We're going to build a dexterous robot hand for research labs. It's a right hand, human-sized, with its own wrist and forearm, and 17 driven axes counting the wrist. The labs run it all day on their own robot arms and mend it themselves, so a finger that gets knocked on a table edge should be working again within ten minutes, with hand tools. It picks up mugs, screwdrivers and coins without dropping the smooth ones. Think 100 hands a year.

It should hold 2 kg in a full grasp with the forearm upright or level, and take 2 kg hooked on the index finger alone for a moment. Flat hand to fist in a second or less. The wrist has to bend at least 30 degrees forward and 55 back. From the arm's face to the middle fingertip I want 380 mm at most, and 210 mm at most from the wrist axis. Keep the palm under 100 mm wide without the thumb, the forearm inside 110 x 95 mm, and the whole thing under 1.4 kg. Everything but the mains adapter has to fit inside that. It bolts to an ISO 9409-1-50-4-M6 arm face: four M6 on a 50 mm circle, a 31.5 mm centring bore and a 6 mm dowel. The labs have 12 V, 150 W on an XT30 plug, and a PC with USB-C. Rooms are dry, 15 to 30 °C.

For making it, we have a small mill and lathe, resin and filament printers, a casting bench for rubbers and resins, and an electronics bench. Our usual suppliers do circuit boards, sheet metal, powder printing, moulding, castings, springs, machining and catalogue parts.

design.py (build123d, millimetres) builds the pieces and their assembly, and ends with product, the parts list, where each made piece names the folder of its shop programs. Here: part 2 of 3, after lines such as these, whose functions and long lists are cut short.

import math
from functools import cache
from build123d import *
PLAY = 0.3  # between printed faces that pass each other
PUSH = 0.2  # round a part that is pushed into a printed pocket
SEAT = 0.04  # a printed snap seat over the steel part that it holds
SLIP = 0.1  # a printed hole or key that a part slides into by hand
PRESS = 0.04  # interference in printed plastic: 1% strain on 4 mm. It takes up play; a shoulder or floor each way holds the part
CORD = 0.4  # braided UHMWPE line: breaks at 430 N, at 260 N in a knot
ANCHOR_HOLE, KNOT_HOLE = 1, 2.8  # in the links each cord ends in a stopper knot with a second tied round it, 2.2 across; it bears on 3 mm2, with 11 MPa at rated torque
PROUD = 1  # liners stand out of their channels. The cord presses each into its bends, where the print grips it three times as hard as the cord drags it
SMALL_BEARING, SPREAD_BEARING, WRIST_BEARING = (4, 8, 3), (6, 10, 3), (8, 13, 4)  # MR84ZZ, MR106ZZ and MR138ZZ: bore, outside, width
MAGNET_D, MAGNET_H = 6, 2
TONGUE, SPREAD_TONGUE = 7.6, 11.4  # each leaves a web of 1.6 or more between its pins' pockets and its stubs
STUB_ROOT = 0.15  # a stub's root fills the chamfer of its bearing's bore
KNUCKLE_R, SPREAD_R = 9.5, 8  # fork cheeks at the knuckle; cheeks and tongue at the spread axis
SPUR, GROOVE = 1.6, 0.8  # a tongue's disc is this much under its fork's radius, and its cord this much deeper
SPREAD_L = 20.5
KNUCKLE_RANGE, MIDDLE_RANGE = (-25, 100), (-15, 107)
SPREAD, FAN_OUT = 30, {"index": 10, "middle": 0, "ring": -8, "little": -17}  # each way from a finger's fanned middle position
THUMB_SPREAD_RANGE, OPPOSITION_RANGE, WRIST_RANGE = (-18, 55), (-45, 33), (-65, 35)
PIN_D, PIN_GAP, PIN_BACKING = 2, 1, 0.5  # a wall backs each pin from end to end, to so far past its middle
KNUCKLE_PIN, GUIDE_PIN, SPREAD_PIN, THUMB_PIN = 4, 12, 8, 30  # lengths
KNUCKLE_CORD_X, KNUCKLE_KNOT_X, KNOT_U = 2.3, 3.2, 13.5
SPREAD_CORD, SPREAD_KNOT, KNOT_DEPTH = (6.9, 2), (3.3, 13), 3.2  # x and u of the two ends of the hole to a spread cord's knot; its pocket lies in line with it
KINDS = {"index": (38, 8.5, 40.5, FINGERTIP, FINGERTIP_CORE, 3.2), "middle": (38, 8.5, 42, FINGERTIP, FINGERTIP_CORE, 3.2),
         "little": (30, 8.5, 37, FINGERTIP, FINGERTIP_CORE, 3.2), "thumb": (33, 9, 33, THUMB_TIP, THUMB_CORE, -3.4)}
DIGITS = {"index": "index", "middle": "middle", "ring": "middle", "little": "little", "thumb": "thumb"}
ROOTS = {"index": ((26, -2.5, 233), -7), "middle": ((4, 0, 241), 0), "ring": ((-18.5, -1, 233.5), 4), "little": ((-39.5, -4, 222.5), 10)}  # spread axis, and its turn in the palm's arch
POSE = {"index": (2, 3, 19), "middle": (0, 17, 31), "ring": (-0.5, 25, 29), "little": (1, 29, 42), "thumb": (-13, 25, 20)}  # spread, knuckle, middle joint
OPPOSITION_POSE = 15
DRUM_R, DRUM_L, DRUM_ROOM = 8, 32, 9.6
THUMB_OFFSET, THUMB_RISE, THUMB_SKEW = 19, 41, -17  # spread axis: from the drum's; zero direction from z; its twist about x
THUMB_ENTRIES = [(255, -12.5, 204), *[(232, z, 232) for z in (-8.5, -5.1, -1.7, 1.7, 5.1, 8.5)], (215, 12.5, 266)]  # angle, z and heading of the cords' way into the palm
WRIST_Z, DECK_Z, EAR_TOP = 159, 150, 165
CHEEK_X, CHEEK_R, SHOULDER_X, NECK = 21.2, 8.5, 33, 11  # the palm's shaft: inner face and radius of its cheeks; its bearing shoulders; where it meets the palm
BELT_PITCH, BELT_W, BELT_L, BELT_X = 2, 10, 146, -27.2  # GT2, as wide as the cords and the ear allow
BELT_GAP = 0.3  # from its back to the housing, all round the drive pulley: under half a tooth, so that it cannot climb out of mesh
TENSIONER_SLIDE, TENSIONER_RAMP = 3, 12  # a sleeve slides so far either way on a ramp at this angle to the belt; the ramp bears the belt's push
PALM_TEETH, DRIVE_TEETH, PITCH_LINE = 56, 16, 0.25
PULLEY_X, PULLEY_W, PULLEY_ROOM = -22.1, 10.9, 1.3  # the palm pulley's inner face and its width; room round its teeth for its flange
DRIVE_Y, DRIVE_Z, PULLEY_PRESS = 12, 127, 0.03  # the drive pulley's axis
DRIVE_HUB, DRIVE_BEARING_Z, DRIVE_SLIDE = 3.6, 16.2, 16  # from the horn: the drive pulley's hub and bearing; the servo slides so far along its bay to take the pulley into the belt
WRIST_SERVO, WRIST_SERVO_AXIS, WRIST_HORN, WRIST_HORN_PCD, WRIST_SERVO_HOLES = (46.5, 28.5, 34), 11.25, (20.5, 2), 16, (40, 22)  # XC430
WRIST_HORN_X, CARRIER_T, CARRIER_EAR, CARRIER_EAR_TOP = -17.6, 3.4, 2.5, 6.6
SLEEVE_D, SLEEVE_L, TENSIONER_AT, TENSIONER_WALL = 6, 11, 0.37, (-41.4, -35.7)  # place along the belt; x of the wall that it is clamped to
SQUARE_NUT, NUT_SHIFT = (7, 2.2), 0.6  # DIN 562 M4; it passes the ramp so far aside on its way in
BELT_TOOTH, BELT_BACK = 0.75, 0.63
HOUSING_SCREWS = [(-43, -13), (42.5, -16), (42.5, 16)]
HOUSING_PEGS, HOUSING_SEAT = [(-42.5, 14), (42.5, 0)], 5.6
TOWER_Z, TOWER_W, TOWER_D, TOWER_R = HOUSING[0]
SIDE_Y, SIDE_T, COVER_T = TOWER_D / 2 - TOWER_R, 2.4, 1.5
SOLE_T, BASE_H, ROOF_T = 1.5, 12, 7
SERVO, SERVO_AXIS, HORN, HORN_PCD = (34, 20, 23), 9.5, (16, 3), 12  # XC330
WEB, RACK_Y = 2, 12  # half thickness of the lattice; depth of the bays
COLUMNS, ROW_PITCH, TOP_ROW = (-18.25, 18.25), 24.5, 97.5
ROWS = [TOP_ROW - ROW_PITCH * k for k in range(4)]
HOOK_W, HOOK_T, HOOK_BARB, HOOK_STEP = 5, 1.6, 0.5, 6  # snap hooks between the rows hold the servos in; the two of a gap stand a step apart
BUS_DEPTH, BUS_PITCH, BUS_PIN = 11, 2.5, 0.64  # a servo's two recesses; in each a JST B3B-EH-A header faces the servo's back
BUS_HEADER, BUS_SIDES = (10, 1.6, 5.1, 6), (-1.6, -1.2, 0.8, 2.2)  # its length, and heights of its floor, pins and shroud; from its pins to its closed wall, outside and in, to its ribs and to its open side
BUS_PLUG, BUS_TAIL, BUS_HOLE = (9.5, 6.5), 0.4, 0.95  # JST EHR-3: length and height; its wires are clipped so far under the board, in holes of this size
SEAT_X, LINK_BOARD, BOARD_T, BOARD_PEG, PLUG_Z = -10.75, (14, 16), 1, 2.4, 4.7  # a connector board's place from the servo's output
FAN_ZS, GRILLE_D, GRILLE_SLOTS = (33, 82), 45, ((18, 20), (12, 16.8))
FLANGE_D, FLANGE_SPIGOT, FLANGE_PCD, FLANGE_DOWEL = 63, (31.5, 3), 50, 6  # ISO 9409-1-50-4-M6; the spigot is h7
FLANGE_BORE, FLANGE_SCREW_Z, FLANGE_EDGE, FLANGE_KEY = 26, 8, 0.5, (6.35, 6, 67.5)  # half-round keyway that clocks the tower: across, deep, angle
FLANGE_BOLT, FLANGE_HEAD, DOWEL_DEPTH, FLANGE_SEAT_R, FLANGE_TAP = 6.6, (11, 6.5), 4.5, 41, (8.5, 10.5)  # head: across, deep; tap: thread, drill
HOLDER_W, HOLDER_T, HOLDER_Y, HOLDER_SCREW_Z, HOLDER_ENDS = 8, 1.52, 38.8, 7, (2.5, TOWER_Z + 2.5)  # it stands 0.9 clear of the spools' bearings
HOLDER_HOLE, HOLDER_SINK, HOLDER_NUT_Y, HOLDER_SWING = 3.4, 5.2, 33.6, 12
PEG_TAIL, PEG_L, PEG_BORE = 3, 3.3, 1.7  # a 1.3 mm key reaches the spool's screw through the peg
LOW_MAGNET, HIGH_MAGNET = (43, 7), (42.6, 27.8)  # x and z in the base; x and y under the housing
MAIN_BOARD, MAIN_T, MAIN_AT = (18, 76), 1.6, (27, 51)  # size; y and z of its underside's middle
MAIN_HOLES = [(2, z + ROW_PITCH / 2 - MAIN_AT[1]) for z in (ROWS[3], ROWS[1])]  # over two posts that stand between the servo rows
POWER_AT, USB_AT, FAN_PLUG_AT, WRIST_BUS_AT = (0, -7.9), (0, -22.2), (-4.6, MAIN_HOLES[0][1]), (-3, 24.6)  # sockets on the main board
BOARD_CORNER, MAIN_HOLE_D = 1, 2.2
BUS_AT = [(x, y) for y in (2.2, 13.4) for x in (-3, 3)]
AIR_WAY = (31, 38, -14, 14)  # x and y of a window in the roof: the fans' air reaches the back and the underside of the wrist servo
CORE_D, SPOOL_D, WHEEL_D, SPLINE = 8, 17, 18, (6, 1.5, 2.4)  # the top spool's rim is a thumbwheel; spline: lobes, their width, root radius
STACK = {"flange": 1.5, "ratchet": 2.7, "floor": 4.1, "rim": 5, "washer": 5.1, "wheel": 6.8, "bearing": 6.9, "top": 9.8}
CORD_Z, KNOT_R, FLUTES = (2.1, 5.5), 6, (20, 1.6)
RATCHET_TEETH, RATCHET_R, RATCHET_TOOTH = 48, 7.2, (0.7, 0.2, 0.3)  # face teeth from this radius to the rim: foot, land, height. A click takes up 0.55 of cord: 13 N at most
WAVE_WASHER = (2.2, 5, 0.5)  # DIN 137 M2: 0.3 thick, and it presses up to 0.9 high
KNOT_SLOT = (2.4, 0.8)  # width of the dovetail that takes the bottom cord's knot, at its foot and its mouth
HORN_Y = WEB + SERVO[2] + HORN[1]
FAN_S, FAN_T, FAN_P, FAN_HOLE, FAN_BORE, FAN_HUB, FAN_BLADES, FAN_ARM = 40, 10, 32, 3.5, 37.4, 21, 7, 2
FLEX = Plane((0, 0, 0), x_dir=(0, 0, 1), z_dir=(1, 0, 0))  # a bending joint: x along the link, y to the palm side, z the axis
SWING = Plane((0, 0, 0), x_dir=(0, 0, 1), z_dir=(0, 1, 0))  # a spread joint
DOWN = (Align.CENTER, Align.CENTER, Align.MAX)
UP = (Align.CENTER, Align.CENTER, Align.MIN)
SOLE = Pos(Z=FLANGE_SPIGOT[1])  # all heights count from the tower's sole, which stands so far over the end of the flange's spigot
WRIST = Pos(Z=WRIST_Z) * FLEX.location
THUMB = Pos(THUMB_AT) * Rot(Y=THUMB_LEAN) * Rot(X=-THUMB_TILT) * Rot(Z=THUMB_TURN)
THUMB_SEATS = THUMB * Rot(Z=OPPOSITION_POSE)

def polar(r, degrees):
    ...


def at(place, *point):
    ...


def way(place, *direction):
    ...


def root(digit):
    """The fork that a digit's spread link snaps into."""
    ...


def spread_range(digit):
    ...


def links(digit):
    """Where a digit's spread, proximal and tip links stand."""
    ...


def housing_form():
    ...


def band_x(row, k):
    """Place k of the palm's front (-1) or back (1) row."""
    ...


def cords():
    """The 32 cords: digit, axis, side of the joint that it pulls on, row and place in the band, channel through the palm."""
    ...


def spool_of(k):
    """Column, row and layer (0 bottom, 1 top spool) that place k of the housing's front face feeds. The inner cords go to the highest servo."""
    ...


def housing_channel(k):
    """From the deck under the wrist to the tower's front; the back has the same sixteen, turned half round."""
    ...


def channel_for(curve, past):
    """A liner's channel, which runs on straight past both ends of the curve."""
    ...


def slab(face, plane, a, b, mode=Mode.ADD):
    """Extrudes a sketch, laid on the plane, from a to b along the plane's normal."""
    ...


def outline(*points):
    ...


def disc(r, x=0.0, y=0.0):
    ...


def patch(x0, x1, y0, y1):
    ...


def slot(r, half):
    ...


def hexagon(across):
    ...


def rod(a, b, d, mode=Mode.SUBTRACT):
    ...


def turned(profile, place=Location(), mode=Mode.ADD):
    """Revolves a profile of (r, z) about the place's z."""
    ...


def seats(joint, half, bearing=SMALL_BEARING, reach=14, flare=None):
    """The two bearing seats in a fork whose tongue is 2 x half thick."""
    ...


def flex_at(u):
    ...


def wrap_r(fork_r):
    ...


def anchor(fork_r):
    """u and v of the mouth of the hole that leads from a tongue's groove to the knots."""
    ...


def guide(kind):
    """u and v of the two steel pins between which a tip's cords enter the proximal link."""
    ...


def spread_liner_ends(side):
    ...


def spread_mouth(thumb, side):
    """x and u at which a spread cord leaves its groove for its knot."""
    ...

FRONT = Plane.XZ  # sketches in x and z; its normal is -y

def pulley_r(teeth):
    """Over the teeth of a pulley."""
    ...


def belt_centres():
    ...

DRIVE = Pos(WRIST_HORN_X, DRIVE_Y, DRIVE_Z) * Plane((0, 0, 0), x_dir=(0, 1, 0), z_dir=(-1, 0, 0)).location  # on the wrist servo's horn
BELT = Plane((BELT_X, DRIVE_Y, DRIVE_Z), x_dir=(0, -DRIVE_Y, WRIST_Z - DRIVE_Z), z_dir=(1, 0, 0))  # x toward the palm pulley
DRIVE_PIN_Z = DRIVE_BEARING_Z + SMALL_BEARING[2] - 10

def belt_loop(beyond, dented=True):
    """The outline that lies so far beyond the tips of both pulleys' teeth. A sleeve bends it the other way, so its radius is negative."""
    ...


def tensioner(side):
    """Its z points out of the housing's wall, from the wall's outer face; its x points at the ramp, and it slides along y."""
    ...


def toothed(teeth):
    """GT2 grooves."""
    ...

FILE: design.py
def make_drive_pulley():
    """Without a flange, and with a lead-in, so that it slides into the belt."""
    end, r, shoulder = WRIST_HORN_X - BELT_X + BELT_W / 2, pulley_r(DRIVE_TEETH), DRIVE_BEARING_Z - 0.5
    with BuildPart() as pulley:
        slab(toothed(DRIVE_TEETH), Plane.XY, 0, DRIVE_BEARING_Z)
        turned([(0, 0), (r + 0.1, 0), (r + 0.1, end), (r - 1, shoulder), (2.6, shoulder), (2.6, DRIVE_BEARING_Z), (0, DRIVE_BEARING_Z)], mode=Mode.INTERSECT)
        Cylinder(WRIST_HORN[0] / 2 + 0.5, DRIVE_HUB, align=UP)
        rod((0, 0, DRIVE_PIN_Z), (0, 0, DRIVE_BEARING_Z), SMALL_BEARING[0] - PULLEY_PRESS)
        with Locations((0, 0, DRIVE_HUB)), PolarLocations(WRIST_HORN_PCD / 2, 4):
            CounterBoreHole(1.1, 2.05, 2)
    return pulley.part


def wrist_servo_outline(play=0.0):
    length, width, _ = WRIST_SERVO
    return patch(WRIST_SERVO_AXIS - length - play, WRIST_SERVO_AXIS + play, -width / 2 - play, width / 2 + play)


def carrier_outline(play=0.0):
    length, width, _ = WRIST_SERVO
    return wrist_servo_outline(play) + patch(WRIST_SERVO_AXIS - length - CARRIER_EAR - play, WRIST_SERVO_AXIS + CARRIER_EAR + play, -CARRIER_EAR_TOP - play, width / 2 + play)


def wrist_servo_holes():
    x, (a, b) = WRIST_SERVO_AXIS - WRIST_SERVO[0] / 2, WRIST_SERVO_HOLES
    return [(x + i * a / 2, j * b / 2) for i in (-1, 1) for j in (-1, 1)]


def make_carrier():
    """Its ears slide into the housing without play, and the housing's screws clamp it on the tower's roof."""
    with BuildPart() as carrier:
        slab(carrier_outline(), Plane.XY, 0, CARRIER_T)
        chamfer(carrier.faces().sort_by(Axis.Z)[-1].edges(), 0.5)
        Hole(WRIST_HORN[0] / 2 + 1)
        with Locations(*[(x, y, CARRIER_T) for x, y in wrist_servo_holes()]):
            Hole(1.1)
    return carrier.part


def make_wrist_servo():
    _, width, depth = WRIST_SERVO
    face = -WRIST_HORN[1]
    with BuildPart() as case:
        slab(wrist_servo_outline(), Plane.XY, face - depth, face)
        fillet(case.edges().filter_by(Axis.Z), 2.5)
        rod((0, 0, face), (0, 0, face - 5.1), WRIST_HORN[0] - 1.4)
        for x, y in wrist_servo_holes():
            rod((x, y, face), (x, y, face - 6), 2)
        slab(patch(-20, -9, width / 2 - 8, width), Plane.XY, face - depth + 3, face - depth + 10, Mode.SUBTRACT)  # bus socket
    return case.part


def horn(d, t, shaft, pcd):
    with BuildPart() as output:
        turned([(0, 0), (d / 2, 0), (d / 2, 0.1 - t), (shaft / 2, 0.1 - t), (shaft / 2, -t - 5), (0, -t - 5)])
        with PolarLocations(pcd / 2, 4):
            Cylinder(1, 3, align=DOWN, mode=Mode.SUBTRACT)
        Cylinder(2.2, 1.2, align=DOWN, mode=Mode.SUBTRACT)
    return output.part


def make_wrist_horn():
    return horn(*WRIST_HORN, WRIST_HORN[0] - 1.5, WRIST_HORN_PCD)


def make_wrist_housing():
    drive, wrist, gap = Plane(DRIVE), Plane(WRIST), SHOULDER_X + PLAY
    face, room = -WRIST_HORN[1], PULLEY_X + PLAY
    with BuildPart() as housing:
        add(housing_form())
        slab(patch(DECK_Z - WRIST_Z, 20, -40, 40), wrist, -gap, gap, Mode.SUBTRACT)  # leaves the two ears
        seats(wrist, SHOULDER_X, WRIST_BEARING)
        # bay of the wrist servo and its carrier, room for the pulley and the belt, seat of the pulley's bearing
        slab(wrist_servo_outline(PUSH), drive, face - WRIST_SERVO[2] - DRIVE_SLIDE - PUSH, WRIST_HORN_X - room, Mode.SUBTRACT)
        slab(carrier_outline(PUSH), drive, face - DRIVE_SLIDE - PUSH, face, Mode.SUBTRACT)
        slab(carrier_outline(-PRESS / 2), drive, face, face + CARRIER_T, Mode.SUBTRACT)
        slab(belt_loop(BELT_BACK + BELT_GAP, False) + disc(pulley_r(PALM_TEETH) + PULLEY_ROOM, belt_centres()), BELT, -gap - BELT_X, room - BELT_X, Mode.SUBTRACT)
        r, floor = (SMALL_BEARING[1] + SLIP) / 2, SMALL_BEARING[2] + 0.1
        turned([(0, -0.5), (r + 0.8, -0.5), (r, 0.3), (r, floor), (r - 1, floor), (r - 1, floor + PLAY), (0, floor + PLAY)], DRIVE * Pos(Z=DRIVE_BEARING_Z), Mode.SUBTRACT)
        for side in (-1, 1):  # slid toward the drive pulley, a sleeve wedges in between its ramp and the belt; the screw holds only a quarter of the push
            wall, thick, slide = Plane(tensioner(side)), TENSIONER_WALL[1] - TENSIONER_WALL[0], TENSIONER_SLIDE
            for r, a, b in ((4.8, 0, 12), (2.15, -thick, 0)):
                slab(slot(r, slide), wall, a, b, Mode.SUBTRACT)
            r, ends = SLEEVE_D / 2, slide + SQUARE_NUT[0] / 2 + PUSH
            mouth, half = TENSIONER_WALL[0] + gap, SQUARE_NUT[0] / 2 + PUSH
            opening = outline(*[(x, side * y) for x, y in ((-2 * r, -slide - r), (0, -slide - r), (r - 0.5, slide + 1.5), (-2 * r, slide + 3 * r + 1))])  # the roofs over sleeve and nut slope
            slab(slot(r, slide) + opening, wall, TENSIONER_WALL[0] - room, mouth, Mode.SUBTRACT)
            pocket = outline((-side * ends, mouth), (-side * ends, -thick), (side * ends, -thick), (side * (ends + 1.6), mouth))
            slab(pocket, Plane(wall.location * Plane.YZ.location), -half - NUT_SHIFT, half, Mode.SUBTRACT)
        with BuildSketch(Plane.XY.offset(TOWER_Z)), Locations((27.5, 0)):
            RectangleRounded(19, 36, 4)
        extrude(amount=22, mode=Mode.SUBTRACT)  # air behind the servo
        for x, y in HOUSING_SCREWS:
            rod((x, y, TOWER_Z), (x, y, TOWER_Z + HOUSING_SEAT), 4.5)
            rod((x, y, TOWER_Z + HOUSING_SEAT), (x, y, EAR_TOP), 7.8)
            slab(patch(*sorted((x, 2 * x)), y - 3.9, y + 3.9), Plane.XY, TOWER_Z + 15, EAR_TOP, Mode.SUBTRACT)
        for x, y in HOUSING_PEGS:
            rod((x, y, TOWER_Z), (x, y, TOWER_Z + 3.4), 4.3)
        for x, y in corners(*HIGH_MAGNET):
            rod((x, y, TOWER_Z), (x, y, TOWER_Z + MAGNET_H), MAGNET_D + PUSH)
        for x, y in corners(COLUMNS[1], 1):  # slots for the spool holders, with room behind for them to swing in
            slab(patch(x - HOLDER_W / 2 - PUSH, x + HOLDER_W / 2 + PUSH, *sorted((y * (HOLDER_Y - 1.2), y * (HOLDER_Y + HOLDER_T + 0.1)))), Plane.XY, TOWER_Z, HOLDER_ENDS[1] + 0.8, Mode.SUBTRACT)
        add(housing.part.cut(Compound([Rot(Z=turn) * channel_for(housing_channel(k), 2) for k in range(16) for turn in (0, 180)])), mode=Mode.REPLACE)
    return housing.part


# ---------------------------------------------------------------- tower

def corners(x, y):
    return [(i * x, j * y) for j in (-1, 1) for i in (-1, 1)]


SEATS = [(x + SEAT_X, z - ROW_PITCH / 2) for x in COLUMNS for z in ROWS[:3]]
ROOF_Z = TOWER_Z - ROOF_T
WALL_X = TOWER_W / 2 - SIDE_T
NUT_Z = TOWER_Z - 5.4
FLANGE_SCREWS = (45, 135, 225, 315)
MAIN = Pos(0, *MAIN_AT) * Plane((0, 0, 0), x_dir=(-1, 0, 0), z_dir=(0, 1, 0)).location  # the main board's underside; its y is up


def tower_base():
    with BuildPart() as base:
        with BuildSketch():
            RectangleRounded(TOWER_W, TOWER_D, TOWER_R)
        extrude(amount=SOLE_T)
        with BuildSketch():
            Rectangle(TOWER_W, 2 * SIDE_Y)
            Circle(FLANGE_D / 2 + 3.5)
            with Locations(*[(x, 0) for x in COLUMNS]):
                Rectangle(HOLDER_W + 4, 2 * HOLDER_Y)
            for angle in FLANGE_SCREWS[:2]:
                Rectangle(2 * FLANGE_SEAT_R, 9, rotation=angle)
            with Locations((-41, 0), (41, 0)):
                RectangleRounded(11, 36, 3, mode=Mode.SUBTRACT)
        extrude(amount=BASE_H)
        r = FLANGE_D / 2 + 0.1
        turned([(0, 0), (r + 0.6, 0), (r, 0.6), (r, BASE_H), (0, BASE_H)], mode=Mode.SUBTRACT)
        key, foot = (FLANGE_KEY[0] - SLIP) / 2, BASE_H - FLANGE_KEY[1] + PLAY
        turned([(0, foot), (key - 2, foot), (key, foot + 2), (key, BASE_H), (0, BASE_H)], Pos(polar(FLANGE_D / 2, FLANGE_KEY[2])))
        for angle in FLANGE_SCREWS:
            rod((*polar(r - 1, angle), FLANGE_SCREW_Z), (*polar(FLANGE_SEAT_R + 1, angle), FLANGE_SCREW_Z), 4.5)
        for x, y in corners(COLUMNS[1], 1):  # screws and nut slots of the spool holders
            rod((x, y * (HOLDER_Y + 1), HOLDER_SCREW_Z), (x, y * 24, HOLDER_SCREW_Z), HOLDER_HOLE)
            slab(patch(x - 2.9, x + 2.9, *sorted((y * (HOLDER_NUT_Y - 2.7), y * HOLDER_NUT_Y))), Plane.XY, HOLDER_SCREW_Z - 3.3, BASE_H, Mode.SUBTRACT)
        for x, y in corners(LOW_MAGNET[0], SIDE_Y):
            rod((x, y, LOW_MAGNET[1]), (x, y - math.copysign(MAGNET_H, y), LOW_MAGNET[1]), MAGNET_D + PUSH)
    return base.part


def servo_hook(side, z, above):
    """Seen along x: it lies above (1) or under (-1) the servo at z, on that side of the tower."""
    foot, face, back = RACK_Y - 0.5, WEB + SERVO[2] + 0.1, PUSH + HOOK_T
    points = [(foot, PUSH), (face, PUSH), (face, -HOOK_BARB), (face + 0.5, -HOOK_BARB), (face + 2.2, PUSH + 0.3), (face + 2.2, back), (foot, back)]
    return outline(*[(side * y, z + above * (SERVO[1] / 2 + h)) for y, h in points])


def tower_rack():
    """A lattice with eight servo bays and six board seats on each face, and the main board's posts at the back."""
    length, width, _ = SERVO
    bay = patch(SERVO_AXIS - length - PUSH, SERVO_AXIS + PUSH, -width / 2 - PUSH, width / 2 + PUSH)
    ribs = [patch(x - 0.8, x + 0.8, -width, width) for x in (SERVO_AXIS - length + 3.5, SERVO_AXIS - 3.5)] + [patch(-length, length, -0.8, 0.8)]
    case = patch(SERVO_AXIS - length + PRESS / 2, SERVO_AXIS - PRESS / 2, (PRESS - width) / 2, (width - PRESS) / 2)
    mouths, bays = ([Pos(x, z) * face for x in COLUMNS for z in ROWS] for face in (bay, bay - ribs + case))  # six crush ribs centre each servo
    pockets = [Pos(x, z) * patch(-LINK_BOARD[0] / 2 - 0.2, LINK_BOARD[0] / 2 + 0.2, -LINK_BOARD[1] / 2 - 0.2, LINK_BOARD[1] / 2 + 0.2) for x, z in SEATS]
    reliefs = [Pos(x, z + side * PLUG_Z) * patch(-4, 4, -1.4, 1.4) for x, z in SEATS for side in (-1, 1)]  # for the solder joints under the boards
    windows = [patch(x + a, x + b, z - 6.5, z + 6.5) for x in COLUMNS for z in ROWS for a, b in ((-23, -19.5), (-2, 8))]
    with BuildPart() as rack:
        slab(patch(-WALL_X, COLUMNS[1] + SERVO_AXIS + 2.2, BASE_H, ROOF_Z), FRONT, -RACK_Y, RACK_Y)
        for side in (-1, 1):
            for faces, floor in ((bays, WEB), (mouths, RACK_Y - 2), (pockets, WEB - BOARD_T), (reliefs, WEB - BOARD_T - BUS_TAIL - SLIP)):
                slab(Sketch(faces), FRONT, *sorted((side * floor, side * RACK_Y)), Mode.SUBTRACT)
        slab(Sketch(windows), FRONT, -WEB, WEB, Mode.SUBTRACT)
        slab(Sketch([Pos(x + SEAT_X, ROOF_Z) * patch(-5, 5, -6, 1) for x in COLUMNS]), FRONT, -RACK_Y, RACK_Y, Mode.SUBTRACT)  # for the leads of the top row
        slab(Sketch([disc((BOARD_PEG + PRESS) / 2, x, z) for x, z in SEATS]), FRONT, -WEB, WEB)
        for column in COLUMNS:
            for x, rows, above in ((column, ROWS[1:], 1), (column + HOOK_STEP, ROWS[:-1], -1)):
                slab(Sketch([servo_hook(side, z, above) for side in (-1, 1) for z in rows]), Plane.YZ, x - HOOK_W / 2, x + HOOK_W / 2)
        for x, y in MAIN_HOLES:
            half = (ROW_PITCH - width) / 2 - PUSH
            slab(Pos(x, y) * patch(-2.1, 3.8, -half, half), Plane(MAIN), RACK_Y - MAIN_AT[0], 0)
            rod(at(MAIN, x, y, 0), at(MAIN, x, y, -8), 1.5)
    return rack.part


def tower_roof():
    """With arms that locate the spool holders, a tray for the bus leads and the seat of the wrist servo."""
    with BuildPart() as roof:
        with BuildSketch(Plane.XY.offset(ROOF_Z)):
            Rectangle(TOWER_W, 2 * SIDE_Y)
            with Locations(*[(x, 0) for x in COLUMNS]):
                Rectangle(HOLDER_W + 3, 2 * (HOLDER_Y + HOLDER_T))
            with Locations(*corners(COLUMNS[1], HOLDER_Y + 1)):
                Rectangle(HOLDER_W + 2 * PUSH, 2, mode=Mode.SUBTRACT)
            with Locations(*[(x + SEAT_X, 0) for x in COLUMNS]):
                Rectangle(10, 2 * RACK_Y, mode=Mode.SUBTRACT)
            with Locations(*HOUSING_SCREWS):
                Circle(2.25, mode=Mode.SUBTRACT)
        extrude(amount=ROOF_T)
        slab(patch(-35, AIR_WAY[1], -15, 15) + patch(-6, 6, 0, SIDE_Y), Plane.XY, ROOF_Z + 1, TOWER_Z, Mode.SUBTRACT)
        slab(patch(*AIR_WAY), Plane.XY, ROOF_Z, TOWER_Z, Mode.SUBTRACT)
        slab(Pos(Y=-PUSH) * carrier_outline(PUSH), Plane(DRIVE), -WRIST_HORN[1] - WRIST_SERVO[2] - PUSH, DRIVE_HUB + 0.5, Mode.SUBTRACT)
        for x, y in HOUSING_SCREWS:
            slab(patch(x - 3.65, x + 3.65, *sorted((y - math.copysign(4.1, y), math.copysign(SIDE_Y, y)))), Plane.XY, NUT_Z - PUSH, NUT_Z + 3.3, Mode.SUBTRACT)
        for x, y in HOUSING_PEGS:
            turned([(0, 0), (2, 0), (2, 2.4), (1.4, 3), (0, 3)], Pos(x, y, TOWER_Z))
    return roof.part

def fan_wall():
    peg, edge = (FAN_HOLE - PUSH) / 2, FAN_S / 2
    hook = outline((0.5, edge + PUSH), (-FAN_T, edge + PUSH), (-FAN_T, edge - 0.5), (-FAN_T - 0.5, edge - 0.5), (-FAN_T - 1.8, edge + 0.4), (-FAN_T - 1.8, edge + 1.4), (0.5, edge + 1.4))
    with BuildPart() as side:
        slab(patch(WALL_X, TOWER_W / 2, -SIDE_Y, SIDE_Y), Plane.XY, BASE_H, ROOF_Z)
        for z in FAN_ZS:
            wall = Plane((WALL_X, 0, z), x_dir=(0, 1, 0), z_dir=(1, 0, 0))
            with BuildSketch(wall):
                for inner, outer in GRILLE_SLOTS:
                    Circle(outer)
                    Circle(inner, mode=Mode.SUBTRACT)
                for angle in (0, 90):
                    Rectangle(GRILLE_D, 1.8, rotation=angle, mode=Mode.SUBTRACT)
            extrude(amount=SIDE_T, mode=Mode.SUBTRACT)
            for x, y in corners(FAN_P / 2, FAN_P / 2):
                turned([(0, 0.5), (peg, 0.5), (peg, -4), (peg - 0.5, -4.5), (0, -4.5)], wall.location * Pos(x, y))
            slab(Pos(WALL_X, z) * hook, FRONT, -3, 3)  # keeps the fan on its pegs
    return side.part


def make_tower():
    with BuildPart() as tower:
        slab(patch(-TOWER_W / 2, -WALL_X, -SIDE_Y, SIDE_Y), Plane.XY, BASE_H, ROOF_Z)
        add([tower_base(), tower_rack(), tower_roof(), fan_wall()])
        dish = Solid.make_cone(GRILLE_D / 2 - 1.6, GRILLE_D / 2, 0.8, Plane.YZ.offset(TOWER_W / 2 - 0.8))
        add([Pos(Z=z) * dish for z in FAN_ZS], mode=Mode.SUBTRACT)
    return tower.part


def make_arm_flange():
    """It is bolted to the arm first. The tower slides over it, keyed, and takes its four screws with the covers off."""
    with BuildPart() as flange:
        Cylinder(FLANGE_D / 2, BASE_H, align=UP)
        Cylinder(FLANGE_SPIGOT[0] / 2, FLANGE_SPIGOT[1], align=DOWN)
        Hole(FLANGE_BORE / 2)
        chamfer([edge for edge in flange.edges().filter_by(GeomType.CIRCLE) if edge.center().Z or edge.radius > FLANGE_PCD / 2], FLANGE_EDGE)
        with Locations((*polar(FLANGE_D / 2, FLANGE_KEY[2]), BASE_H)):
            Cylinder(FLANGE_KEY[0] / 2, FLANGE_KEY[1], align=DOWN, mode=Mode.SUBTRACT)
        with Locations((0, 0, BASE_H)), PolarLocations(FLANGE_PCD / 2, 4):
            CounterBoreHole(FLANGE_BOLT / 2, FLANGE_HEAD[0] / 2, FLANGE_HEAD[1])
        with Locations(polar(FLANGE_PCD / 2, 45)):
            Cylinder(FLANGE_DOWEL / 2, DOWEL_DEPTH, align=UP, mode=Mode.SUBTRACT)
        thread, drill = FLANGE_TAP
        for angle in FLANGE_SCREWS:
            turned([(0, 1), (2, 1), (2, -thread), (1.65, -thread), (1.65, -drill), (0, -drill - 1)], Rot(Z=angle) * Pos(FLANGE_D / 2, 0, FLANGE_SCREW_Z) * Rot(Y=90), Mode.SUBTRACT)
    return flange.part


def cover(back):
    """As it stands behind the tower."""
    low, high, (x, z) = SOLE_T + 0.2, TOWER_Z - 0.1, LOW_MAGNET
    with BuildPart() as shell:
        with BuildSketch(Plane.XY.offset(low)):
            RectangleRounded(TOWER_W, TOWER_D, TOWER_R)
            RectangleRounded(TOWER_W - 2 * COVER_T, TOWER_D - 2 * COVER_T, TOWER_R - COVER_T, mode=Mode.SUBTRACT)
        extrude(amount=high - low)
        for side in (-1, 1):
            slab(patch(*sorted((side * (x - 4.2), side * (TOWER_W / 2 - 1))), SIDE_Y, SIDE_Y + 3.6), Plane.XY, low, z + 4.4)
            turned([(0, -6.6), (1, -6.6), (4.1, -3), (4.1, 0), (0, 0)], Pos(side * HIGH_MAGNET[0], HIGH_MAGNET[1], high))
            slab(outline((side * HIGH_MAGNET[0], SIDE_Y), (side * (TOWER_W / 2 - 1), SIDE_Y), (side * (TOWER_W / 2 - 2.6), SIDE_Y + 7.4), (side * HIGH_MAGNET[0], SIDE_Y + 7.4)), Plane.XY, high - 6.6, high)
            rod((side * x, SIDE_Y, z), (side * x, SIDE_Y + MAGNET_H, z), MAGNET_D + PUSH)
            rod((side * HIGH_MAGNET[0], HIGH_MAGNET[1], high), (side * HIGH_MAGNET[0], HIGH_MAGNET[1], high - MAGNET_H), MAGNET_D + PUSH)
        split(bisect_by=Plane.XZ.offset(-SIDE_Y), keep=Keep.BOTTOM)
        for column in COLUMNS:
            rod((column, HOLDER_Y, HOLDER_SCREW_Z), (column, TOWER_D / 2 - 1, HOLDER_SCREW_Z), 6.4)  # clears the holder's screw head
        if back:
            with BuildSketch(Plane(MAIN)):  # the XT30 and USB-C plugs pass freely, and pull on the tower alone
                with Locations(POWER_AT):
                    RectangleRounded(12, 7, 1.5)
                with Locations(USB_AT):
                    RectangleRounded(13, 7.4, 3)
            extrude(amount=20, mode=Mode.SUBTRACT)
    return shell.part


def make_front_cover():
    return cover(False)


def make_back_cover():
    return cover(True)


def make_main_board():
    with BuildPart() as board:
        with BuildSketch():
            RectangleRounded(*MAIN_BOARD, BOARD_CORNER)
            with Locations(*MAIN_HOLES):
                Circle(MAIN_HOLE_D / 2, mode=Mode.SUBTRACT)
        extrude(amount=MAIN_T)
    return board.part


def make_connector_board():
    with BuildPart() as board:
        with BuildSketch():
            RectangleRounded(*LINK_BOARD, BOARD_CORNER)
            Circle(BOARD_PEG / 2, mode=Mode.SUBTRACT)
            with GridLocations(BUS_PITCH, 2 * PLUG_Z, 3, 2):
                Circle(BUS_HOLE / 2, mode=Mode.SUBTRACT)
        extrude(amount=BOARD_T)
    return board.part


# ---------------------------------------------------------------- servos and spools

HORN_SCREWS = (0, 90, 180)  # the fourth place takes the cord's knot


def make_servo():
    length, width, depth = SERVO
    face = -HORN[1]
    with BuildPart() as case:
        slab(patch(SERVO_AXIS - length, SERVO_AXIS, -width / 2, width / 2), Plane.XY, face - depth, face)
        chamfer(case.edges().filter_by(Axis.Z), 1)
        rod((0, 0, face), (0, 0, face - 5.1), 6.1)
        floor, (long, base, pins, high) = face - depth + BUS_DEPTH, BUS_HEADER
        for side in (-1, 1):
            slab(patch(SEAT_X - 5.7, SEAT_X + 5.7, *sorted((side * 4.4, side * width))), Plane.XY, face - depth, floor, Mode.SUBTRACT)
            header = Plane(Pos(SEAT_X, side * (ROW_PITCH / 2 - PLUG_Z), floor) * Rot(Z=90 - side * 90))
            slab(patch(-long / 2, long / 2, BUS_SIDES[0], BUS_SIDES[3]), header, -high, 0)
            slab(bus_key(), header, -high, -base, Mode.SUBTRACT)
            slab(bus_pins(), header, -pins, -base)
    return case.part


def bus_key(play=0.0):
    """The inside of a JST EH header, which takes its plug one way only; with play, the plug's nose."""
    (_, wall, ribs, mouth), x = BUS_SIDES, BUS_HEADER[0] / 2 - 0.5 - play
    half = [(x, wall + play), (x, ribs - play), (x - 0.4, ribs - play), (x - 0.4, mouth)]
    return outline(*half, *[(-u, v) for u, v in half[::-1]])


def bus_pins():
    return Sketch([Pos(X=k * BUS_PITCH) * patch(-BUS_PIN / 2, BUS_PIN / 2, -BUS_PIN / 2, BUS_PIN / 2) for k in (-1, 0, 1)])


def make_bus_plug():
    """Mated to the header's floor; z counts from the board's face. It stands on its three solid wires, which give to the header by some tenths."""
    (long, high), (_, base, pins, shroud) = BUS_PLUG, BUS_HEADER
    nose = BUS_DEPTH - base
    with BuildPart() as plug:
        slab(bus_key(SLIP), Plane.XY, BUS_DEPTH - shroud, nose)
        chamfer(plug.faces().sort_by(Axis.Z)[-1].edges(), 0.3)
        slab(patch(-long / 2, long / 2, BUS_SIDES[0], BUS_SIDES[3]), Plane.XY, nose - high, BUS_DEPTH - shroud)
        slab(bus_pins(), Plane.XY, BUS_DEPTH - pins - 0.3, nose, Mode.SUBTRACT)
        for k in (-1, 0, 1):
            rod((k * BUS_PITCH, 0, -BOARD_T - BUS_TAIL), (k * BUS_PITCH, 0, nose - high), BUS_PIN, Mode.ADD)
    return plug.part


def make_horn():
    return horn(*HORN, 6, HORN_PCD)


def spline(play=0.0):
    lobes, width, root_r = SPLINE
    return (disc(root_r + play) + [Rot(Z=360 * k / lobes) * patch(0, CORE_D, -width / 2 - play, width / 2 + play) for k in range(lobes)]) & disc(CORE_D / 2 - PLAY + play)


def make_bottom_spool():
    with BuildPart() as spool:
        Cylinder(SPOOL_D / 2, STACK["flange"], align=UP)
        Cylinder(CORE_D / 2, STACK["ratchet"], align=UP)
        slab(spline(), Plane.XY, STACK["ratchet"], STACK["floor"])
        Hole(1.1)
        slab(hexagon(4 + SEAT), Plane.XY, 0, 1.7, Mode.SUBTRACT)  # captive M2 nut
        for angle in HORN_SCREWS:
            turned([(0, 0), (1.1, 0), (1.1, STACK["flange"] - 1), (1.9, STACK["flange"] - 0.2), (1.9, STACK["flange"]), (0, STACK["flange"])], Pos(polar(HORN_PCD / 2, angle)), Mode.SUBTRACT)
        half = [(KNOT_SLOT[0] / 2, 0), (KNOT_SLOT[0] / 2, 0.5), (KNOT_SLOT[1] / 2, STACK["flange"] - 0.2), (KNOT_SLOT[1] / 2, STACK["flange"])]
        slab(outline(*half, *[(-x, z) for x, z in half[::-1]]), FRONT, CORE_D / 2 + 0.4, SPOOL_D, Mode.SUBTRACT)  # the knot slides in from the rim, with the stack in place
    return spool.part


def ratchet_teeth(side):
    """The ratchet's teeth stand (1), and the top spool's hang between them (-1). Their upright faces hold the top cord's pull."""
    foot, land, high = RATCHET_TOOTH
    profile = outline(*[(side * y, STACK["floor"] - high / 2 + side * z) for y, z in ((0, -high / 2), (foot, -high / 2), (land, high / 2), (0, high / 2))])
    with BuildPart() as tooth:
        slab(profile, Plane.YZ, RATCHET_R, WHEEL_D / 2 - 0.1)
    return [tooth.part.rotate(Axis.Z, 360 * k / RATCHET_TEETH) for k in range(RATCHET_TEETH)]


def make_ratchet():
    with BuildPart() as ratchet:
        slab(disc(WHEEL_D / 2) - spline(PUSH / 2), Plane.XY, STACK["ratchet"], STACK["floor"])
        slab(disc(WHEEL_D) - disc(RATCHET_R - PLAY), Plane.XY, STACK["floor"] - RATCHET_TOOTH[2], STACK["floor"], Mode.SUBTRACT)
        add(ratchet_teeth(1))
    return ratchet.part


def make_top_spool():
    """The screw clamps it on the ratchet. With the screw eased by a turn, the wave washer still presses it into the teeth, and a fingertip clicks it on to take up slack."""
    floor, wheel, top, seat, r = STACK["floor"], STACK["wheel"], STACK["top"], (SMALL_BEARING[1] - PRESS) / 2, CORE_D / 2
    rim, pocket = WHEEL_D / 2, WAVE_WASHER[1] / 2 + SLIP
    with BuildPart() as spool:
        turned([(1.1, floor), (rim, floor), (rim, STACK["rim"]), (r, STACK["rim"]), (r, wheel - 1), (r + 1.6, wheel), (rim, wheel), (rim, top - 0.3), (rim - 0.3, top), (seat + 0.3, top), (seat, top - 0.3),
                (seat, STACK["bearing"]), (seat - 0.3, STACK["bearing"]), (pocket, STACK["bearing"] - 1.1), (pocket, STACK["washer"]), (1.1, STACK["washer"])])
        with Locations((0, 0, wheel)), PolarLocations(rim, FLUTES[0], 180 / FLUTES[0]):
            Cylinder(FLUTES[1] / 2, top - wheel, align=UP, mode=Mode.SUBTRACT)
        add(ratchet_teeth(-1))
        rod((KNOT_R, 0, CORD_Z[1]), (KNOT_R, 0, top), ANCHOR_HOLE)
        rod((KNOT_R, 0, top - 1.6), (KNOT_R, 0, top), 2)  # pocket for a single knot: the turns on the core take the pull
    return spool.part


def make_spool_holder():
    low, high = HOLDER_ENDS
    with BuildPart() as holder:
        with BuildSketch():
            with Locations((0, (low + high) / 2)):
                RectangleRounded(HOLDER_W, high - low, 1)
            with Locations(*[(0, z) for z in ROWS]):
                Circle(PEG_TAIL / 2, mode=Mode.SUBTRACT)
        extrude(amount=HOLDER_T)
        with Locations((0, HOLDER_SCREW_Z, HOLDER_T)):
            CounterSinkHole(HOLDER_HOLE / 2, HOLDER_SINK / 2, counter_sink_angle=90)
    return holder.part


PEG_R, PEG_TAIL_R, PEG_TAIL_L = SMALL_BEARING[0] / 2 - 0.01, PEG_TAIL / 2 + 0.015, HOLDER_T - 0.02
PEG = [(PEG_BORE / 2, -PEG_L), (PEG_R - 0.3, -PEG_L), (PEG_R, 0.3 - PEG_L), (PEG_R, 0), (PEG_TAIL_R, 0), (PEG_TAIL_R, PEG_TAIL_L - 0.2), (PEG_TAIL_R - 0.2, PEG_TAIL_L), (PEG_BORE / 2, PEG_TAIL_L)]


def make_peg():
    with BuildPart() as peg:
        turned(PEG)
    return peg.part


# ---------------------------------------------------------------- standard parts

def ring(bore, outside, height, edge=0.0):
    with BuildPart() as part:
        Cylinder(outside / 2, height, align=UP)
        if edge:
            chamfer(part.edges().filter_by(GeomType.CIRCLE), edge)
        if bore:
            Hole(bore / 2)
    return part.part


def bearing_rings(bore, outside, width):
    r, edge = bore / 2, STUB_ROOT + PRESS / 2
    with BuildPart() as inner:
        turned([(r + edge, 0), (r + 0.65, 0), (r + 0.65, width), (r + edge, width), (r, width - edge), (r, edge)])
    return inner.part, ring(bore + 1.4, outside, width, 0.15)


def screw(d, length, head, socket):
    """head: its profile from the bearing face up; socket: across flats, depth."""
    top = head[-1][1]
    with BuildPart() as part:
        turned([(0, -length), (0.38 * d, -length), (d / 2, 0.12 * d - length), (d / 2, head[0][1]), *[point for point in head if point[0] > d / 2 or point[1] > head[0][1]], (0, top)])
        slab(hexagon(socket[0]), Plane.XY, top - socket[1], top, Mode.SUBTRACT)
    return part.part


def cap_screw(d, length):
    r = {2: 1.9, 4: 3.5}[d]
    return screw(d, length, [(r, 0), (r, 0.9 * d), (0.9 * r, d)], (0.75 * d, 0.55 * d))


def button_screw(d, length):
    return screw(d, length, [(0.95 * d, 0), (0.95 * d, 0.08 * d), (0.86 * d, 0.22 * d), (0.65 * d, 0.42 * d), (0.39 * d, 0.55 * d)], (0.625 * d, 0.33 * d))


def pan_screw(d, length, r, height):
    return screw(d, length, [(r, 0), (r, 0.45 * height), (0.85 * r, 0.8 * height), (0.6 * r, height)], (0.7 * d, 0.5 * d))


def make_horn_screw():
    return screw(2, 4, [(1, -1.1), (1.9, -0.2), (1.9, 0)], (1.3, 0.8))


def make_holder_screw():
    return screw(3, 14, [(1.5, -1.65), (2.75, -0.4), (2.75, 0)], (2, 1.1))


def nut(d, face, height):
    with BuildPart() as part:
        slab(face, Plane.XY, 0, height)
        Hole(d / 2)
    return part.part


def make_fan_frame():
    with BuildPart() as frame:
        with BuildSketch():
            RectangleRounded(FAN_S, FAN_S, 3.4)
            Circle(FAN_BORE / 2, mode=Mode.SUBTRACT)
            with Locations(*corners(FAN_P / 2, FAN_P / 2)):
                Circle(FAN_HOLE / 2, mode=Mode.SUBTRACT)
        extrude(amount=FAN_T)
        slab(disc(FAN_HUB / 2) + [Rot(Z=angle) * patch(0, FAN_BORE / 2 + 0.5, -1.9, 1.9) for angle in (-90, 30, 150)], Plane.XY, 0, FAN_ARM)
    return frame.part


def make_fan_rotor():
    low, high, tip = FAN_ARM + 0.4, FAN_T - 0.5, FAN_BORE / 2 - 0.6
    with BuildPart() as blade:
        for r, lean in ((FAN_HUB / 2 - 0.6, 48), (tip + 2, 28)):
            half = 0.47 * (high - low - 0.8) / math.sin(math.radians(lean))
            with BuildSketch(Plane((r, 0, (low + high) / 2), (0, *polar(1, lean)), (1, 0, 0))):
                with BuildLine():
                    ThreePointArc((-half, 0), (0, 0.14 * half + 0.8), (half, 0))
                    ThreePointArc((half, 0), (0, 0.14 * half), (-half, 0))
                make_face()
        loft()
        slab(disc(tip), Plane.XY, low, high, Mode.INTERSECT)
    with BuildPart() as rotor:
        slab(disc(FAN_HUB / 2), Plane.XY, low, high)
        add([blade.part.rotate(Axis.Z, 360 * k / FAN_BLADES) for k in range(FAN_BLADES)])
    return rotor.part


# ---------------------------------------------------------------- where the copies stand

def digits_of(kind):
    return [digit for digit in DIGITS if DIGITS[digit] == kind]


def copy_of(digit, part):
    kind = DIGITS[digit]
    if part == "spread link":
        return "Thumb spread link-1" if digit == "thumb" else f"Spread link-{list(ROOTS).index(digit) + 1}"
    return f"{kind.capitalize()} {part}-{digits_of(kind).index(digit) + 1}"


def digit_axes():
    """For each of the sixteen cord-driven axes: its bodies, their links, the frame of its fork, half its tongue, wrap radius, range and angle as posed."""
    found = {}
    for digit in DIGITS:
        spread, proximal, _ = links(digit)
        length, fork_r = KINDS[DIGITS[digit]][:2]
        thumb = digit == "thumb"
        bodies = ["thumb base" if thumb else "palm", *[f"{digit} {part}" for part in ("spread link", "proximal link", "tip link")]]
        copies = ["Thumb base-1" if thumb else "Palm-1", *[copy_of(digit, part) for part in ("spread link", "proximal link", "tip link")]]
        rows = [("spread", root(digit) * SWING.location, SPREAD_TONGUE, SPREAD_R - GROOVE + CORD / 2, spread_range(digit)),
                ("knuckle", spread * flex_at(SPREAD_L).location, TONGUE, wrap_r(KNUCKLE_R), KNUCKLE_RANGE), ("tip", proximal * flex_at(length).location, TONGUE, wrap_r(fork_r), MIDDLE_RANGE)]
        for n, (axis, fork, thick, wrap, limits) in enumerate(rows):
            found[f"{digit} {axis}"] = dict(bodies=bodies[n:n + 2], copies=copies[n:n + 2], fork=fork, half=thick / 2, wrap=wrap, limits=limits, pose=POSE[digit][n])
    found["thumb opposition"] = dict(bodies=["palm", "thumb base"], copies=["Palm-1", "Thumb base-1"], fork=THUMB_SEATS * Rot(X=180), half=DRUM_L / 2, wrap=DRUM_R - GROOVE + CORD / 2, limits=OPPOSITION_RANGE, pose=OPPOSITION_POSE)
    return found


AXES = digit_axes()
FACES = (Rot(), Rot(Z=180))  # palm side and back of the tower
STACKS = [face * Pos(x, -HORN_Y, z) * Rot(X=90) for face in FACES for x in COLUMNS for z in ROWS]
HOLDERS = [face * Pos(x, -HOLDER_Y, 0) * Rot(X=90) for face in FACES for x in COLUMNS]
SPREAD_BEARINGS, JOINT_BEARINGS = ([axis["fork"] * Rot(X=side) * Pos(Z=axis["half"] + PLAY) for name, axis in AXES.items() if name.endswith("spread") == spread for side in (0, 180)] for spread in (True, False))
SMALL_BEARINGS = JOINT_BEARINGS + [stack * Pos(Z=STACK["bearing"]) for stack in STACKS] + [DRIVE * Pos(Z=DRIVE_BEARING_Z)]
WRIST_BEARINGS = [WRIST * Rot(X=side) * Pos(Z=SHOULDER_X + PLAY) for side in (0, 180)]
LINK_BOARDS = [Pos(x, side * (WEB - BOARD_T), z) * Rot(X=-side * 90) for side in (-1, 1) for x, z in SEATS]
BUS_PLUGS = [board * Rot(Z=turn) * Pos(0, -PLUG_Z, BOARD_T) for board in LINK_BOARDS for turn in (0, 180)]
FANS = [Plane((WALL_X - FAN_T, 0, FAN_ZS[0]), (0, 0, 1), (1, 0, 0)).location, Plane((WALL_X, 0, FAN_ZS[1]), (0, 0, -1), (-1, 0, 0)).location]  # the lower blows in, the upper out
LOW_MAGNETS = [Pos(x, y, LOW_MAGNET[1]) * Rot(X=math.copysign(90, y)) for x, y in corners(LOW_MAGNET[0], SIDE_Y)]
HIGH_MAGNETS = [Pos(x, y, TOWER_Z) for x, y in corners(*HIGH_MAGNET)]
MAGNETS = LOW_MAGNETS + HIGH_MAGNETS + [place * Pos(Z=-MAGNET_H) for place in LOW_MAGNETS] + [place * Pos(Z=-MAGNET_H - 0.1) for place in HIGH_MAGNETS]


def pin_places(joint, length, d=PIN_D):
    return [joint * Pos(0, side * (d + PIN_GAP) / 2, -length / 2) for side in (-1, 1)]


def guide_pin_places(digit):
    u, v = guide(DIGITS[digit])
    return [links(digit)[1] * FLEX.location * Pos(u, side * v, -GUIDE_PIN / 2) for side in (-1, 1)]


def spread_liner_places(digit):
    return [links(digit)[0] * Plane(a, z_dir=b - a).location for a, b in map(spread_liner_ends, (-1, 1))]


def feed(row, k):
    """The stack, spool layer, tower face and housing channel that place k of a row of the band leads to. The rows cross at the wrist."""
    face, channel = (0, k) if row > 0 else (1, 15 - k)
    column, level, layer = spool_of(channel)
    return 8 * face + 4 * column + level, layer, face, channel


# ---------------------------------------------------------------- cords and leads

def wrapped(body, joint, r, a, b, z=0.0):
    """Points on a tongue's groove, after angle a and as far as b."""
    steps = math.ceil((b - a) * math.copysign(1, b) / 25)
    return [(body, at(joint, *polar(r, a + (b - a) * (n + 1) / steps), z)) for n in range(steps)] if (b - a) * math.copysign(1, b) > 12 else []


def anchored(body, link, fork_r, x, knot_x, side):
    """From a knot through its hole onto the tongue's groove."""
    u, v = anchor(fork_r)
    along, across = polar(wrap_r(fork_r), 55)
    return [(body, at(link, x + (knot_x - x) * max(a - u, 0) / (KNOT_U - u), side * b, a)) for a, b in ((KNOT_U, v), (u + 1.5, v), (u, v + 0.25), (along, across))]


def between_pins(body, joint, z, bend):
    """Through the pin pair on an axis; joint is the frame of the link that carries the pins."""
    return [(body, at(joint, 2, 0, z)), (body, at(joint, 0, 0, z)), (body, at(joint, *polar(2.4, 180 - 0.6 * bend), z))]


def digit_cord(digit, axis, side, n):
    """From its knot to the palm. side: -1 is the palm side, or -x at a spread joint."""
    if axis == "opposition":
        _, z, inward = THUMB_ENTRIES[n]
        leaves = (inward - 90) if side > 0 else (inward - 270)
        return [("thumb base", at(THUMB, 8, side * 4.4, z)), ("thumb base", at(THUMB, 4.9, side * 5.5, z)), *wrapped("palm", THUMB, AXES["thumb opposition"]["wrap"], side * 48, leaves, z)]
    spread, proximal, tip = links(digit)
    first, second, third = (AXES[f"{digit} {name}"] for name in ("spread", "knuckle", "tip"))
    (parent, one), (two, three) = first["bodies"], third["bodies"]
    slant = 90 - THUMB_RISE if digit == "thumb" else 0  # of the fork to the cords' way
    if axis == "spread":
        (x0, u0), (x1, u1) = spread_mouth(digit == "thumb", side), SPREAD_KNOT
        mouth = side * math.degrees(math.atan2(x0 + ANCHOR_HOLE / 2, u0))
        points = [(one, at(spread, side * (x0 + (x1 - x0) * t), 0, u0 + (u1 - u0) * t)) for t in (0.8, 0.15)] + [(one, at(spread * SWING.location, *polar(first["wrap"], mouth), 0))]
        points += wrapped(parent, first["fork"], first["wrap"], mouth + first["pose"], side * 90 + slant)
        points += [(parent, at(first["fork"] * Rot(Z=side * 90 + slant), first["wrap"], side * 2, 0))] if slant else []
    elif axis == "knuckle":
        a, b = spread_liner_ends(side)
        points = anchored(two, proximal, KNUCKLE_R, KNUCKLE_CORD_X, KNUCKLE_KNOT_X, side) + wrapped(one, second["fork"], second["wrap"], second["pose"] - side * 55, -side * 114, KNUCKLE_CORD_X)
        points += [(one, at(spread, *(a + (b - a) * t))) for t in (1, 0.8, 0.2, 0)] + between_pins(one, spread * SWING.location, side * 1.8, first["pose"] - slant)
    else:
        u, v = guide(DIGITS[digit])
        points = anchored(three, tip, KINDS[DIGITS[digit]][1], 0, 0, side) + wrapped(two, third["fork"], third["wrap"], third["pose"] - side * 55, -side * 125)
        points += [(two, at(proximal, side * 0.25, side * (v - (PIN_D + CORD) / 2) * t, u * t)) for t in (1, 0.9, 0.3)]
        points += between_pins(two, proximal * FLEX.location, side * 0.25, second["pose"])
        points += [(one, at(spread, 0, side * 0.3, u)) for u in (SPREAD_L - 8, 5)] + between_pins(one, spread * SWING.location, side * 0.3, first["pose"] - slant)
    if digit == "thumb":
        angle, z, _ = THUMB_ENTRIES[n]
        points += between_pins("thumb base", THUMB, z, 180 - angle)
    return points


def cable(d, finish, points):
    """Each point gets the mean heading of the two stretches that meet in it, unless it has its own."""
    places, through = [Vector(point[1]) for point in points], []
    for n, point in enumerate(points):
        before, after = places[n] - places[max(n - 1, 0)], places[min(n + 1, len(places) - 1)] - places[n]
        heading = Vector(point[2]) if len(point) > 2 else before + after if not before.length * after.length else before / before.length ** 2 + after / after.length ** 2
        through.append([point[0], [round(v, 2) for v in at(SOLE, places[n])], [round(v, 3) for v in heading.normalized()]])
    return {"d": d, "finish": finish, "through": through}


def wires(d, pitch, colours, across, points):
    """The wires of a flat lead in the tower. across: the way in which they lie side by side at its start; a point may twist it."""
    across, sides = Vector(across), []
    for _, heading, *twist in points:
        heading, across = Vector(heading).normalized(), Vector(*twist) if twist else across
        flat = across - heading * across.dot(heading)
        across = flat.normalized() if flat.length > 0.3 else (sides[-1][0] * -across.dot(heading)).normalized()
        sides.append((heading, across))
    return [cable(d, f"{colour} plastic", [("tower", Vector(place) + side * pitch * (k - (len(colours) - 1) / 2), heading) for (place, *_), (heading, side) in zip(points, sides)]) for k, colour in enumerate(colours)]


def tendon(n):
    digit, axis, side, row, k, channel = cords()[n]
    stack, layer, face, number = feed(row, k)
    lower, sign, r = FACES[face] * housing_channel(number), 2 * layer - 1, (CORD + CORE_D) / 2 + 0.05
    points = digit_cord(digit, axis, side, n - 6 * len(ROOTS))
    points += [("palm", channel @ 0 - (channel % 0) * PROUD), *[("palm", channel @ (t / 12), channel % (t / 12)) for t in range(1, 12)], ("palm", channel @ 1 + (channel % 1) * 0.6)]
    points += [("palm", (band_x(row, k), 0, WRIST_Z), (0, -row * 0.3, -1)), ("tower", lower @ 0 - (lower % 0) * PROUD), *[("tower", lower @ (t / 12), lower % (t / 12)) for t in range(1, 12)]]
    mouth, spool = lower @ 1 + (lower % 1) * PROUD, at(STACKS[stack], sign * r, 0, CORD_Z[layer])
    points += [("tower", mouth), ("tower", mouth + (spool - mouth).normalized() * 3), ("tower", spool, spool - mouth)]
    points += [(f"{digit} {axis} spool", at(STACKS[stack], *polar(r, -90 + sign * angle), CORD_Z[layer])) for angle in (45, 0)]
    return cable(CORD, "white UHMWPE cord", points)


def leads():
    """Flat three-wire bus leads, and the fans' pairs."""
    bus, found, tray, y_out, y_in = ("black", "red", "yellow"), [], ROOF_Z + 2.8, TOWER_D / 2 - COVER_T - 2, HORN_Y - 1
    up, down, inward, left = (0, 0, 1), (0, 0, -1), (0, -1, 0), (-1, 0, 0)

    def to_servo(x, side):
        """Down through the roof, into the upper header of the top servo on that side."""
        high, low = tray + 0.6, TOP_ROW + ROW_PITCH / 2 - PLUG_Z
        r = (high - low) / 2
        bend = [((x, r, high), inward, left), ((x, 0, low + r), down), ((x, r, low), (0, 1, 0))] if side > 0 else [((x, 6, high), inward, left), ((x, -4.5, low), inward)]
        return bend + [((x, side * (WEB + BUS_DEPTH - BUS_HEADER[2]), low), (0, side, 0))]

    (a, b), (c, d) = ((column + SEAT_X - 1.6, column + SEAT_X + 1.6) for column in COLUMNS)
    ends = [(BUS_AT[1], -2.4, [((-6.5, 13.5, tray), left), ((a + 3.5, 13.5, tray), left), ((a, 10, tray), inward), *to_servo(a, -1)]),
            (BUS_AT[3], -1.2, [((-6.5, 12, tray), left), ((b + 3.5, 12, tray), left), ((b, 8.5, tray), inward), *to_servo(b, 1)]),
            (WRIST_BUS_AT, 0, [((0, -2, tray), inward), ((4, -6, tray), (1, 0, 0)), ((7, -6, tray), (1, 0, 0)), ((12, -5, tray + 5), up), ((12, -5, DRIVE_Z - WRIST_SERVO[1] / 2 + 8), up)]),
            (BUS_AT[2], 1.2, [((c - 1.5, 11, tray), (0.5, -1, 0)), *to_servo(c, -1)]),
            (BUS_AT[0], 2.4, [((d - 2.5, 11, tray), (0.7, -1, 0)), *to_servo(d, 1)])]
    top = MAIN_AT[1] + MAIN_BOARD[1] / 2
    for place, lane, rest in ends:  # they pass the cords' two planes together, low down, where the innermost cords stand 8 apart
        plug = at(MAIN, *place, MAIN_T)
        x = math.copysign(4.6 + abs(lane), plug.X) if lane else 0
        points = [(plug, (0, 1, 0)), ((x, y_out, plug.Z + 8), up), *([((x, y_out, top - 11), up)] if lane else [])]
        points += [((lane, y_out, top - 2), up), ((lane, (y_out + y_in) / 2, top + 4), (0, -1, 0.4)), ((lane, y_in, top + 10), up), ((lane, y_in, tray - 5), up), ((lane, y_in - 5, tray), inward), ((lane, 17, tray), inward)]
        found += wires(1, 1, bus, up, points + rest)
    plug, x = at(MAIN, *FAN_PLUG_AT, MAIN_T), WALL_X - FAN_T / 2
    start = [(plug, (0, 1, 0)), ((plug.X + 7, y_out - 1.8, plug.Z), (1, 0, 0)), ((x - 11, y_out - 1.8, plug.Z), (1, 0, 0))]
    ways = [[((x, FAN_S / 2 + 7, FAN_ZS[0]), inward)], [((x, FAN_S / 2 + 8, plug.Z + 12), up), ((x, FAN_S / 2 + 8, FAN_ZS[1] - 5), up), ((x, FAN_S / 2 + 3, FAN_ZS[1]), inward)]]
    return found + [wire for rest, fan in zip(ways, FAN_ZS) for wire in wires(0.9, 2, bus[:2], (1, 0, 0), [*start, *rest, ((x, FAN_S / 2, fan), inward)])]


# ---------------------------------------------------------------- the product

def named(piece, *numbers):
    return [f"{piece}-{n}" for n in numbers]


def rings(*numbers, kind="Bearing"):
    return named(f"{kind} inner ring", *numbers) + named(f"{kind} outer ring", *numbers)


def bearings_of(name):
    """What the two bearings of a cord-driven axis are called, and their numbers."""
    spread = name.endswith("spread")
    first = 2 * [other for other in AXES if other.endswith("spread") == spread].index(name) + 1
    return "Spread bearing" if spread else "Bearing", (first, first + 1)


def put(copies, direction=None, travel=20, **more):
    step = {"put": [copies] if isinstance(copies, str) else list(copies), **more}
    return step if direction is None else {**step, "from": [round(v, 4) for v in Vector(direction)], "travel": travel}


def hinge(name, on, moves, place, limits=None, after=None):
    joint = {"name": name, "type": "hinge", "on": on, "moves": moves, "at": list((SOLE * place).position), "axis": list(way(place, 0, 0, 1))}
    return {**joint, **({"range": list(limits)} if limits else {}), **({"after": after} if after else {})}


def make_way(name):
    """What moves aside before an axis runs through its whole range, as in a human hand."""
    (digit, axis), fingers, aside = name.split(), list(ROOTS), {}
    if name == "thumb knuckle":
        aside = {"thumb opposition": OPPOSITION_RANGE[0]}
    elif digit in fingers and axis == "spread":
        n = fingers.index(digit)
        aside = {f"{other} spread": spread_range(other)[end] for others, end in ((fingers[:n], 1), (fingers[:n:-1], 0)) for other in others}
    elif digit in ("ring", "little"):
        aside = {"little spread": FAN_OUT["little"]}
    return {other: angle - AXES[other]["pose"] for other, angle in aside.items()}
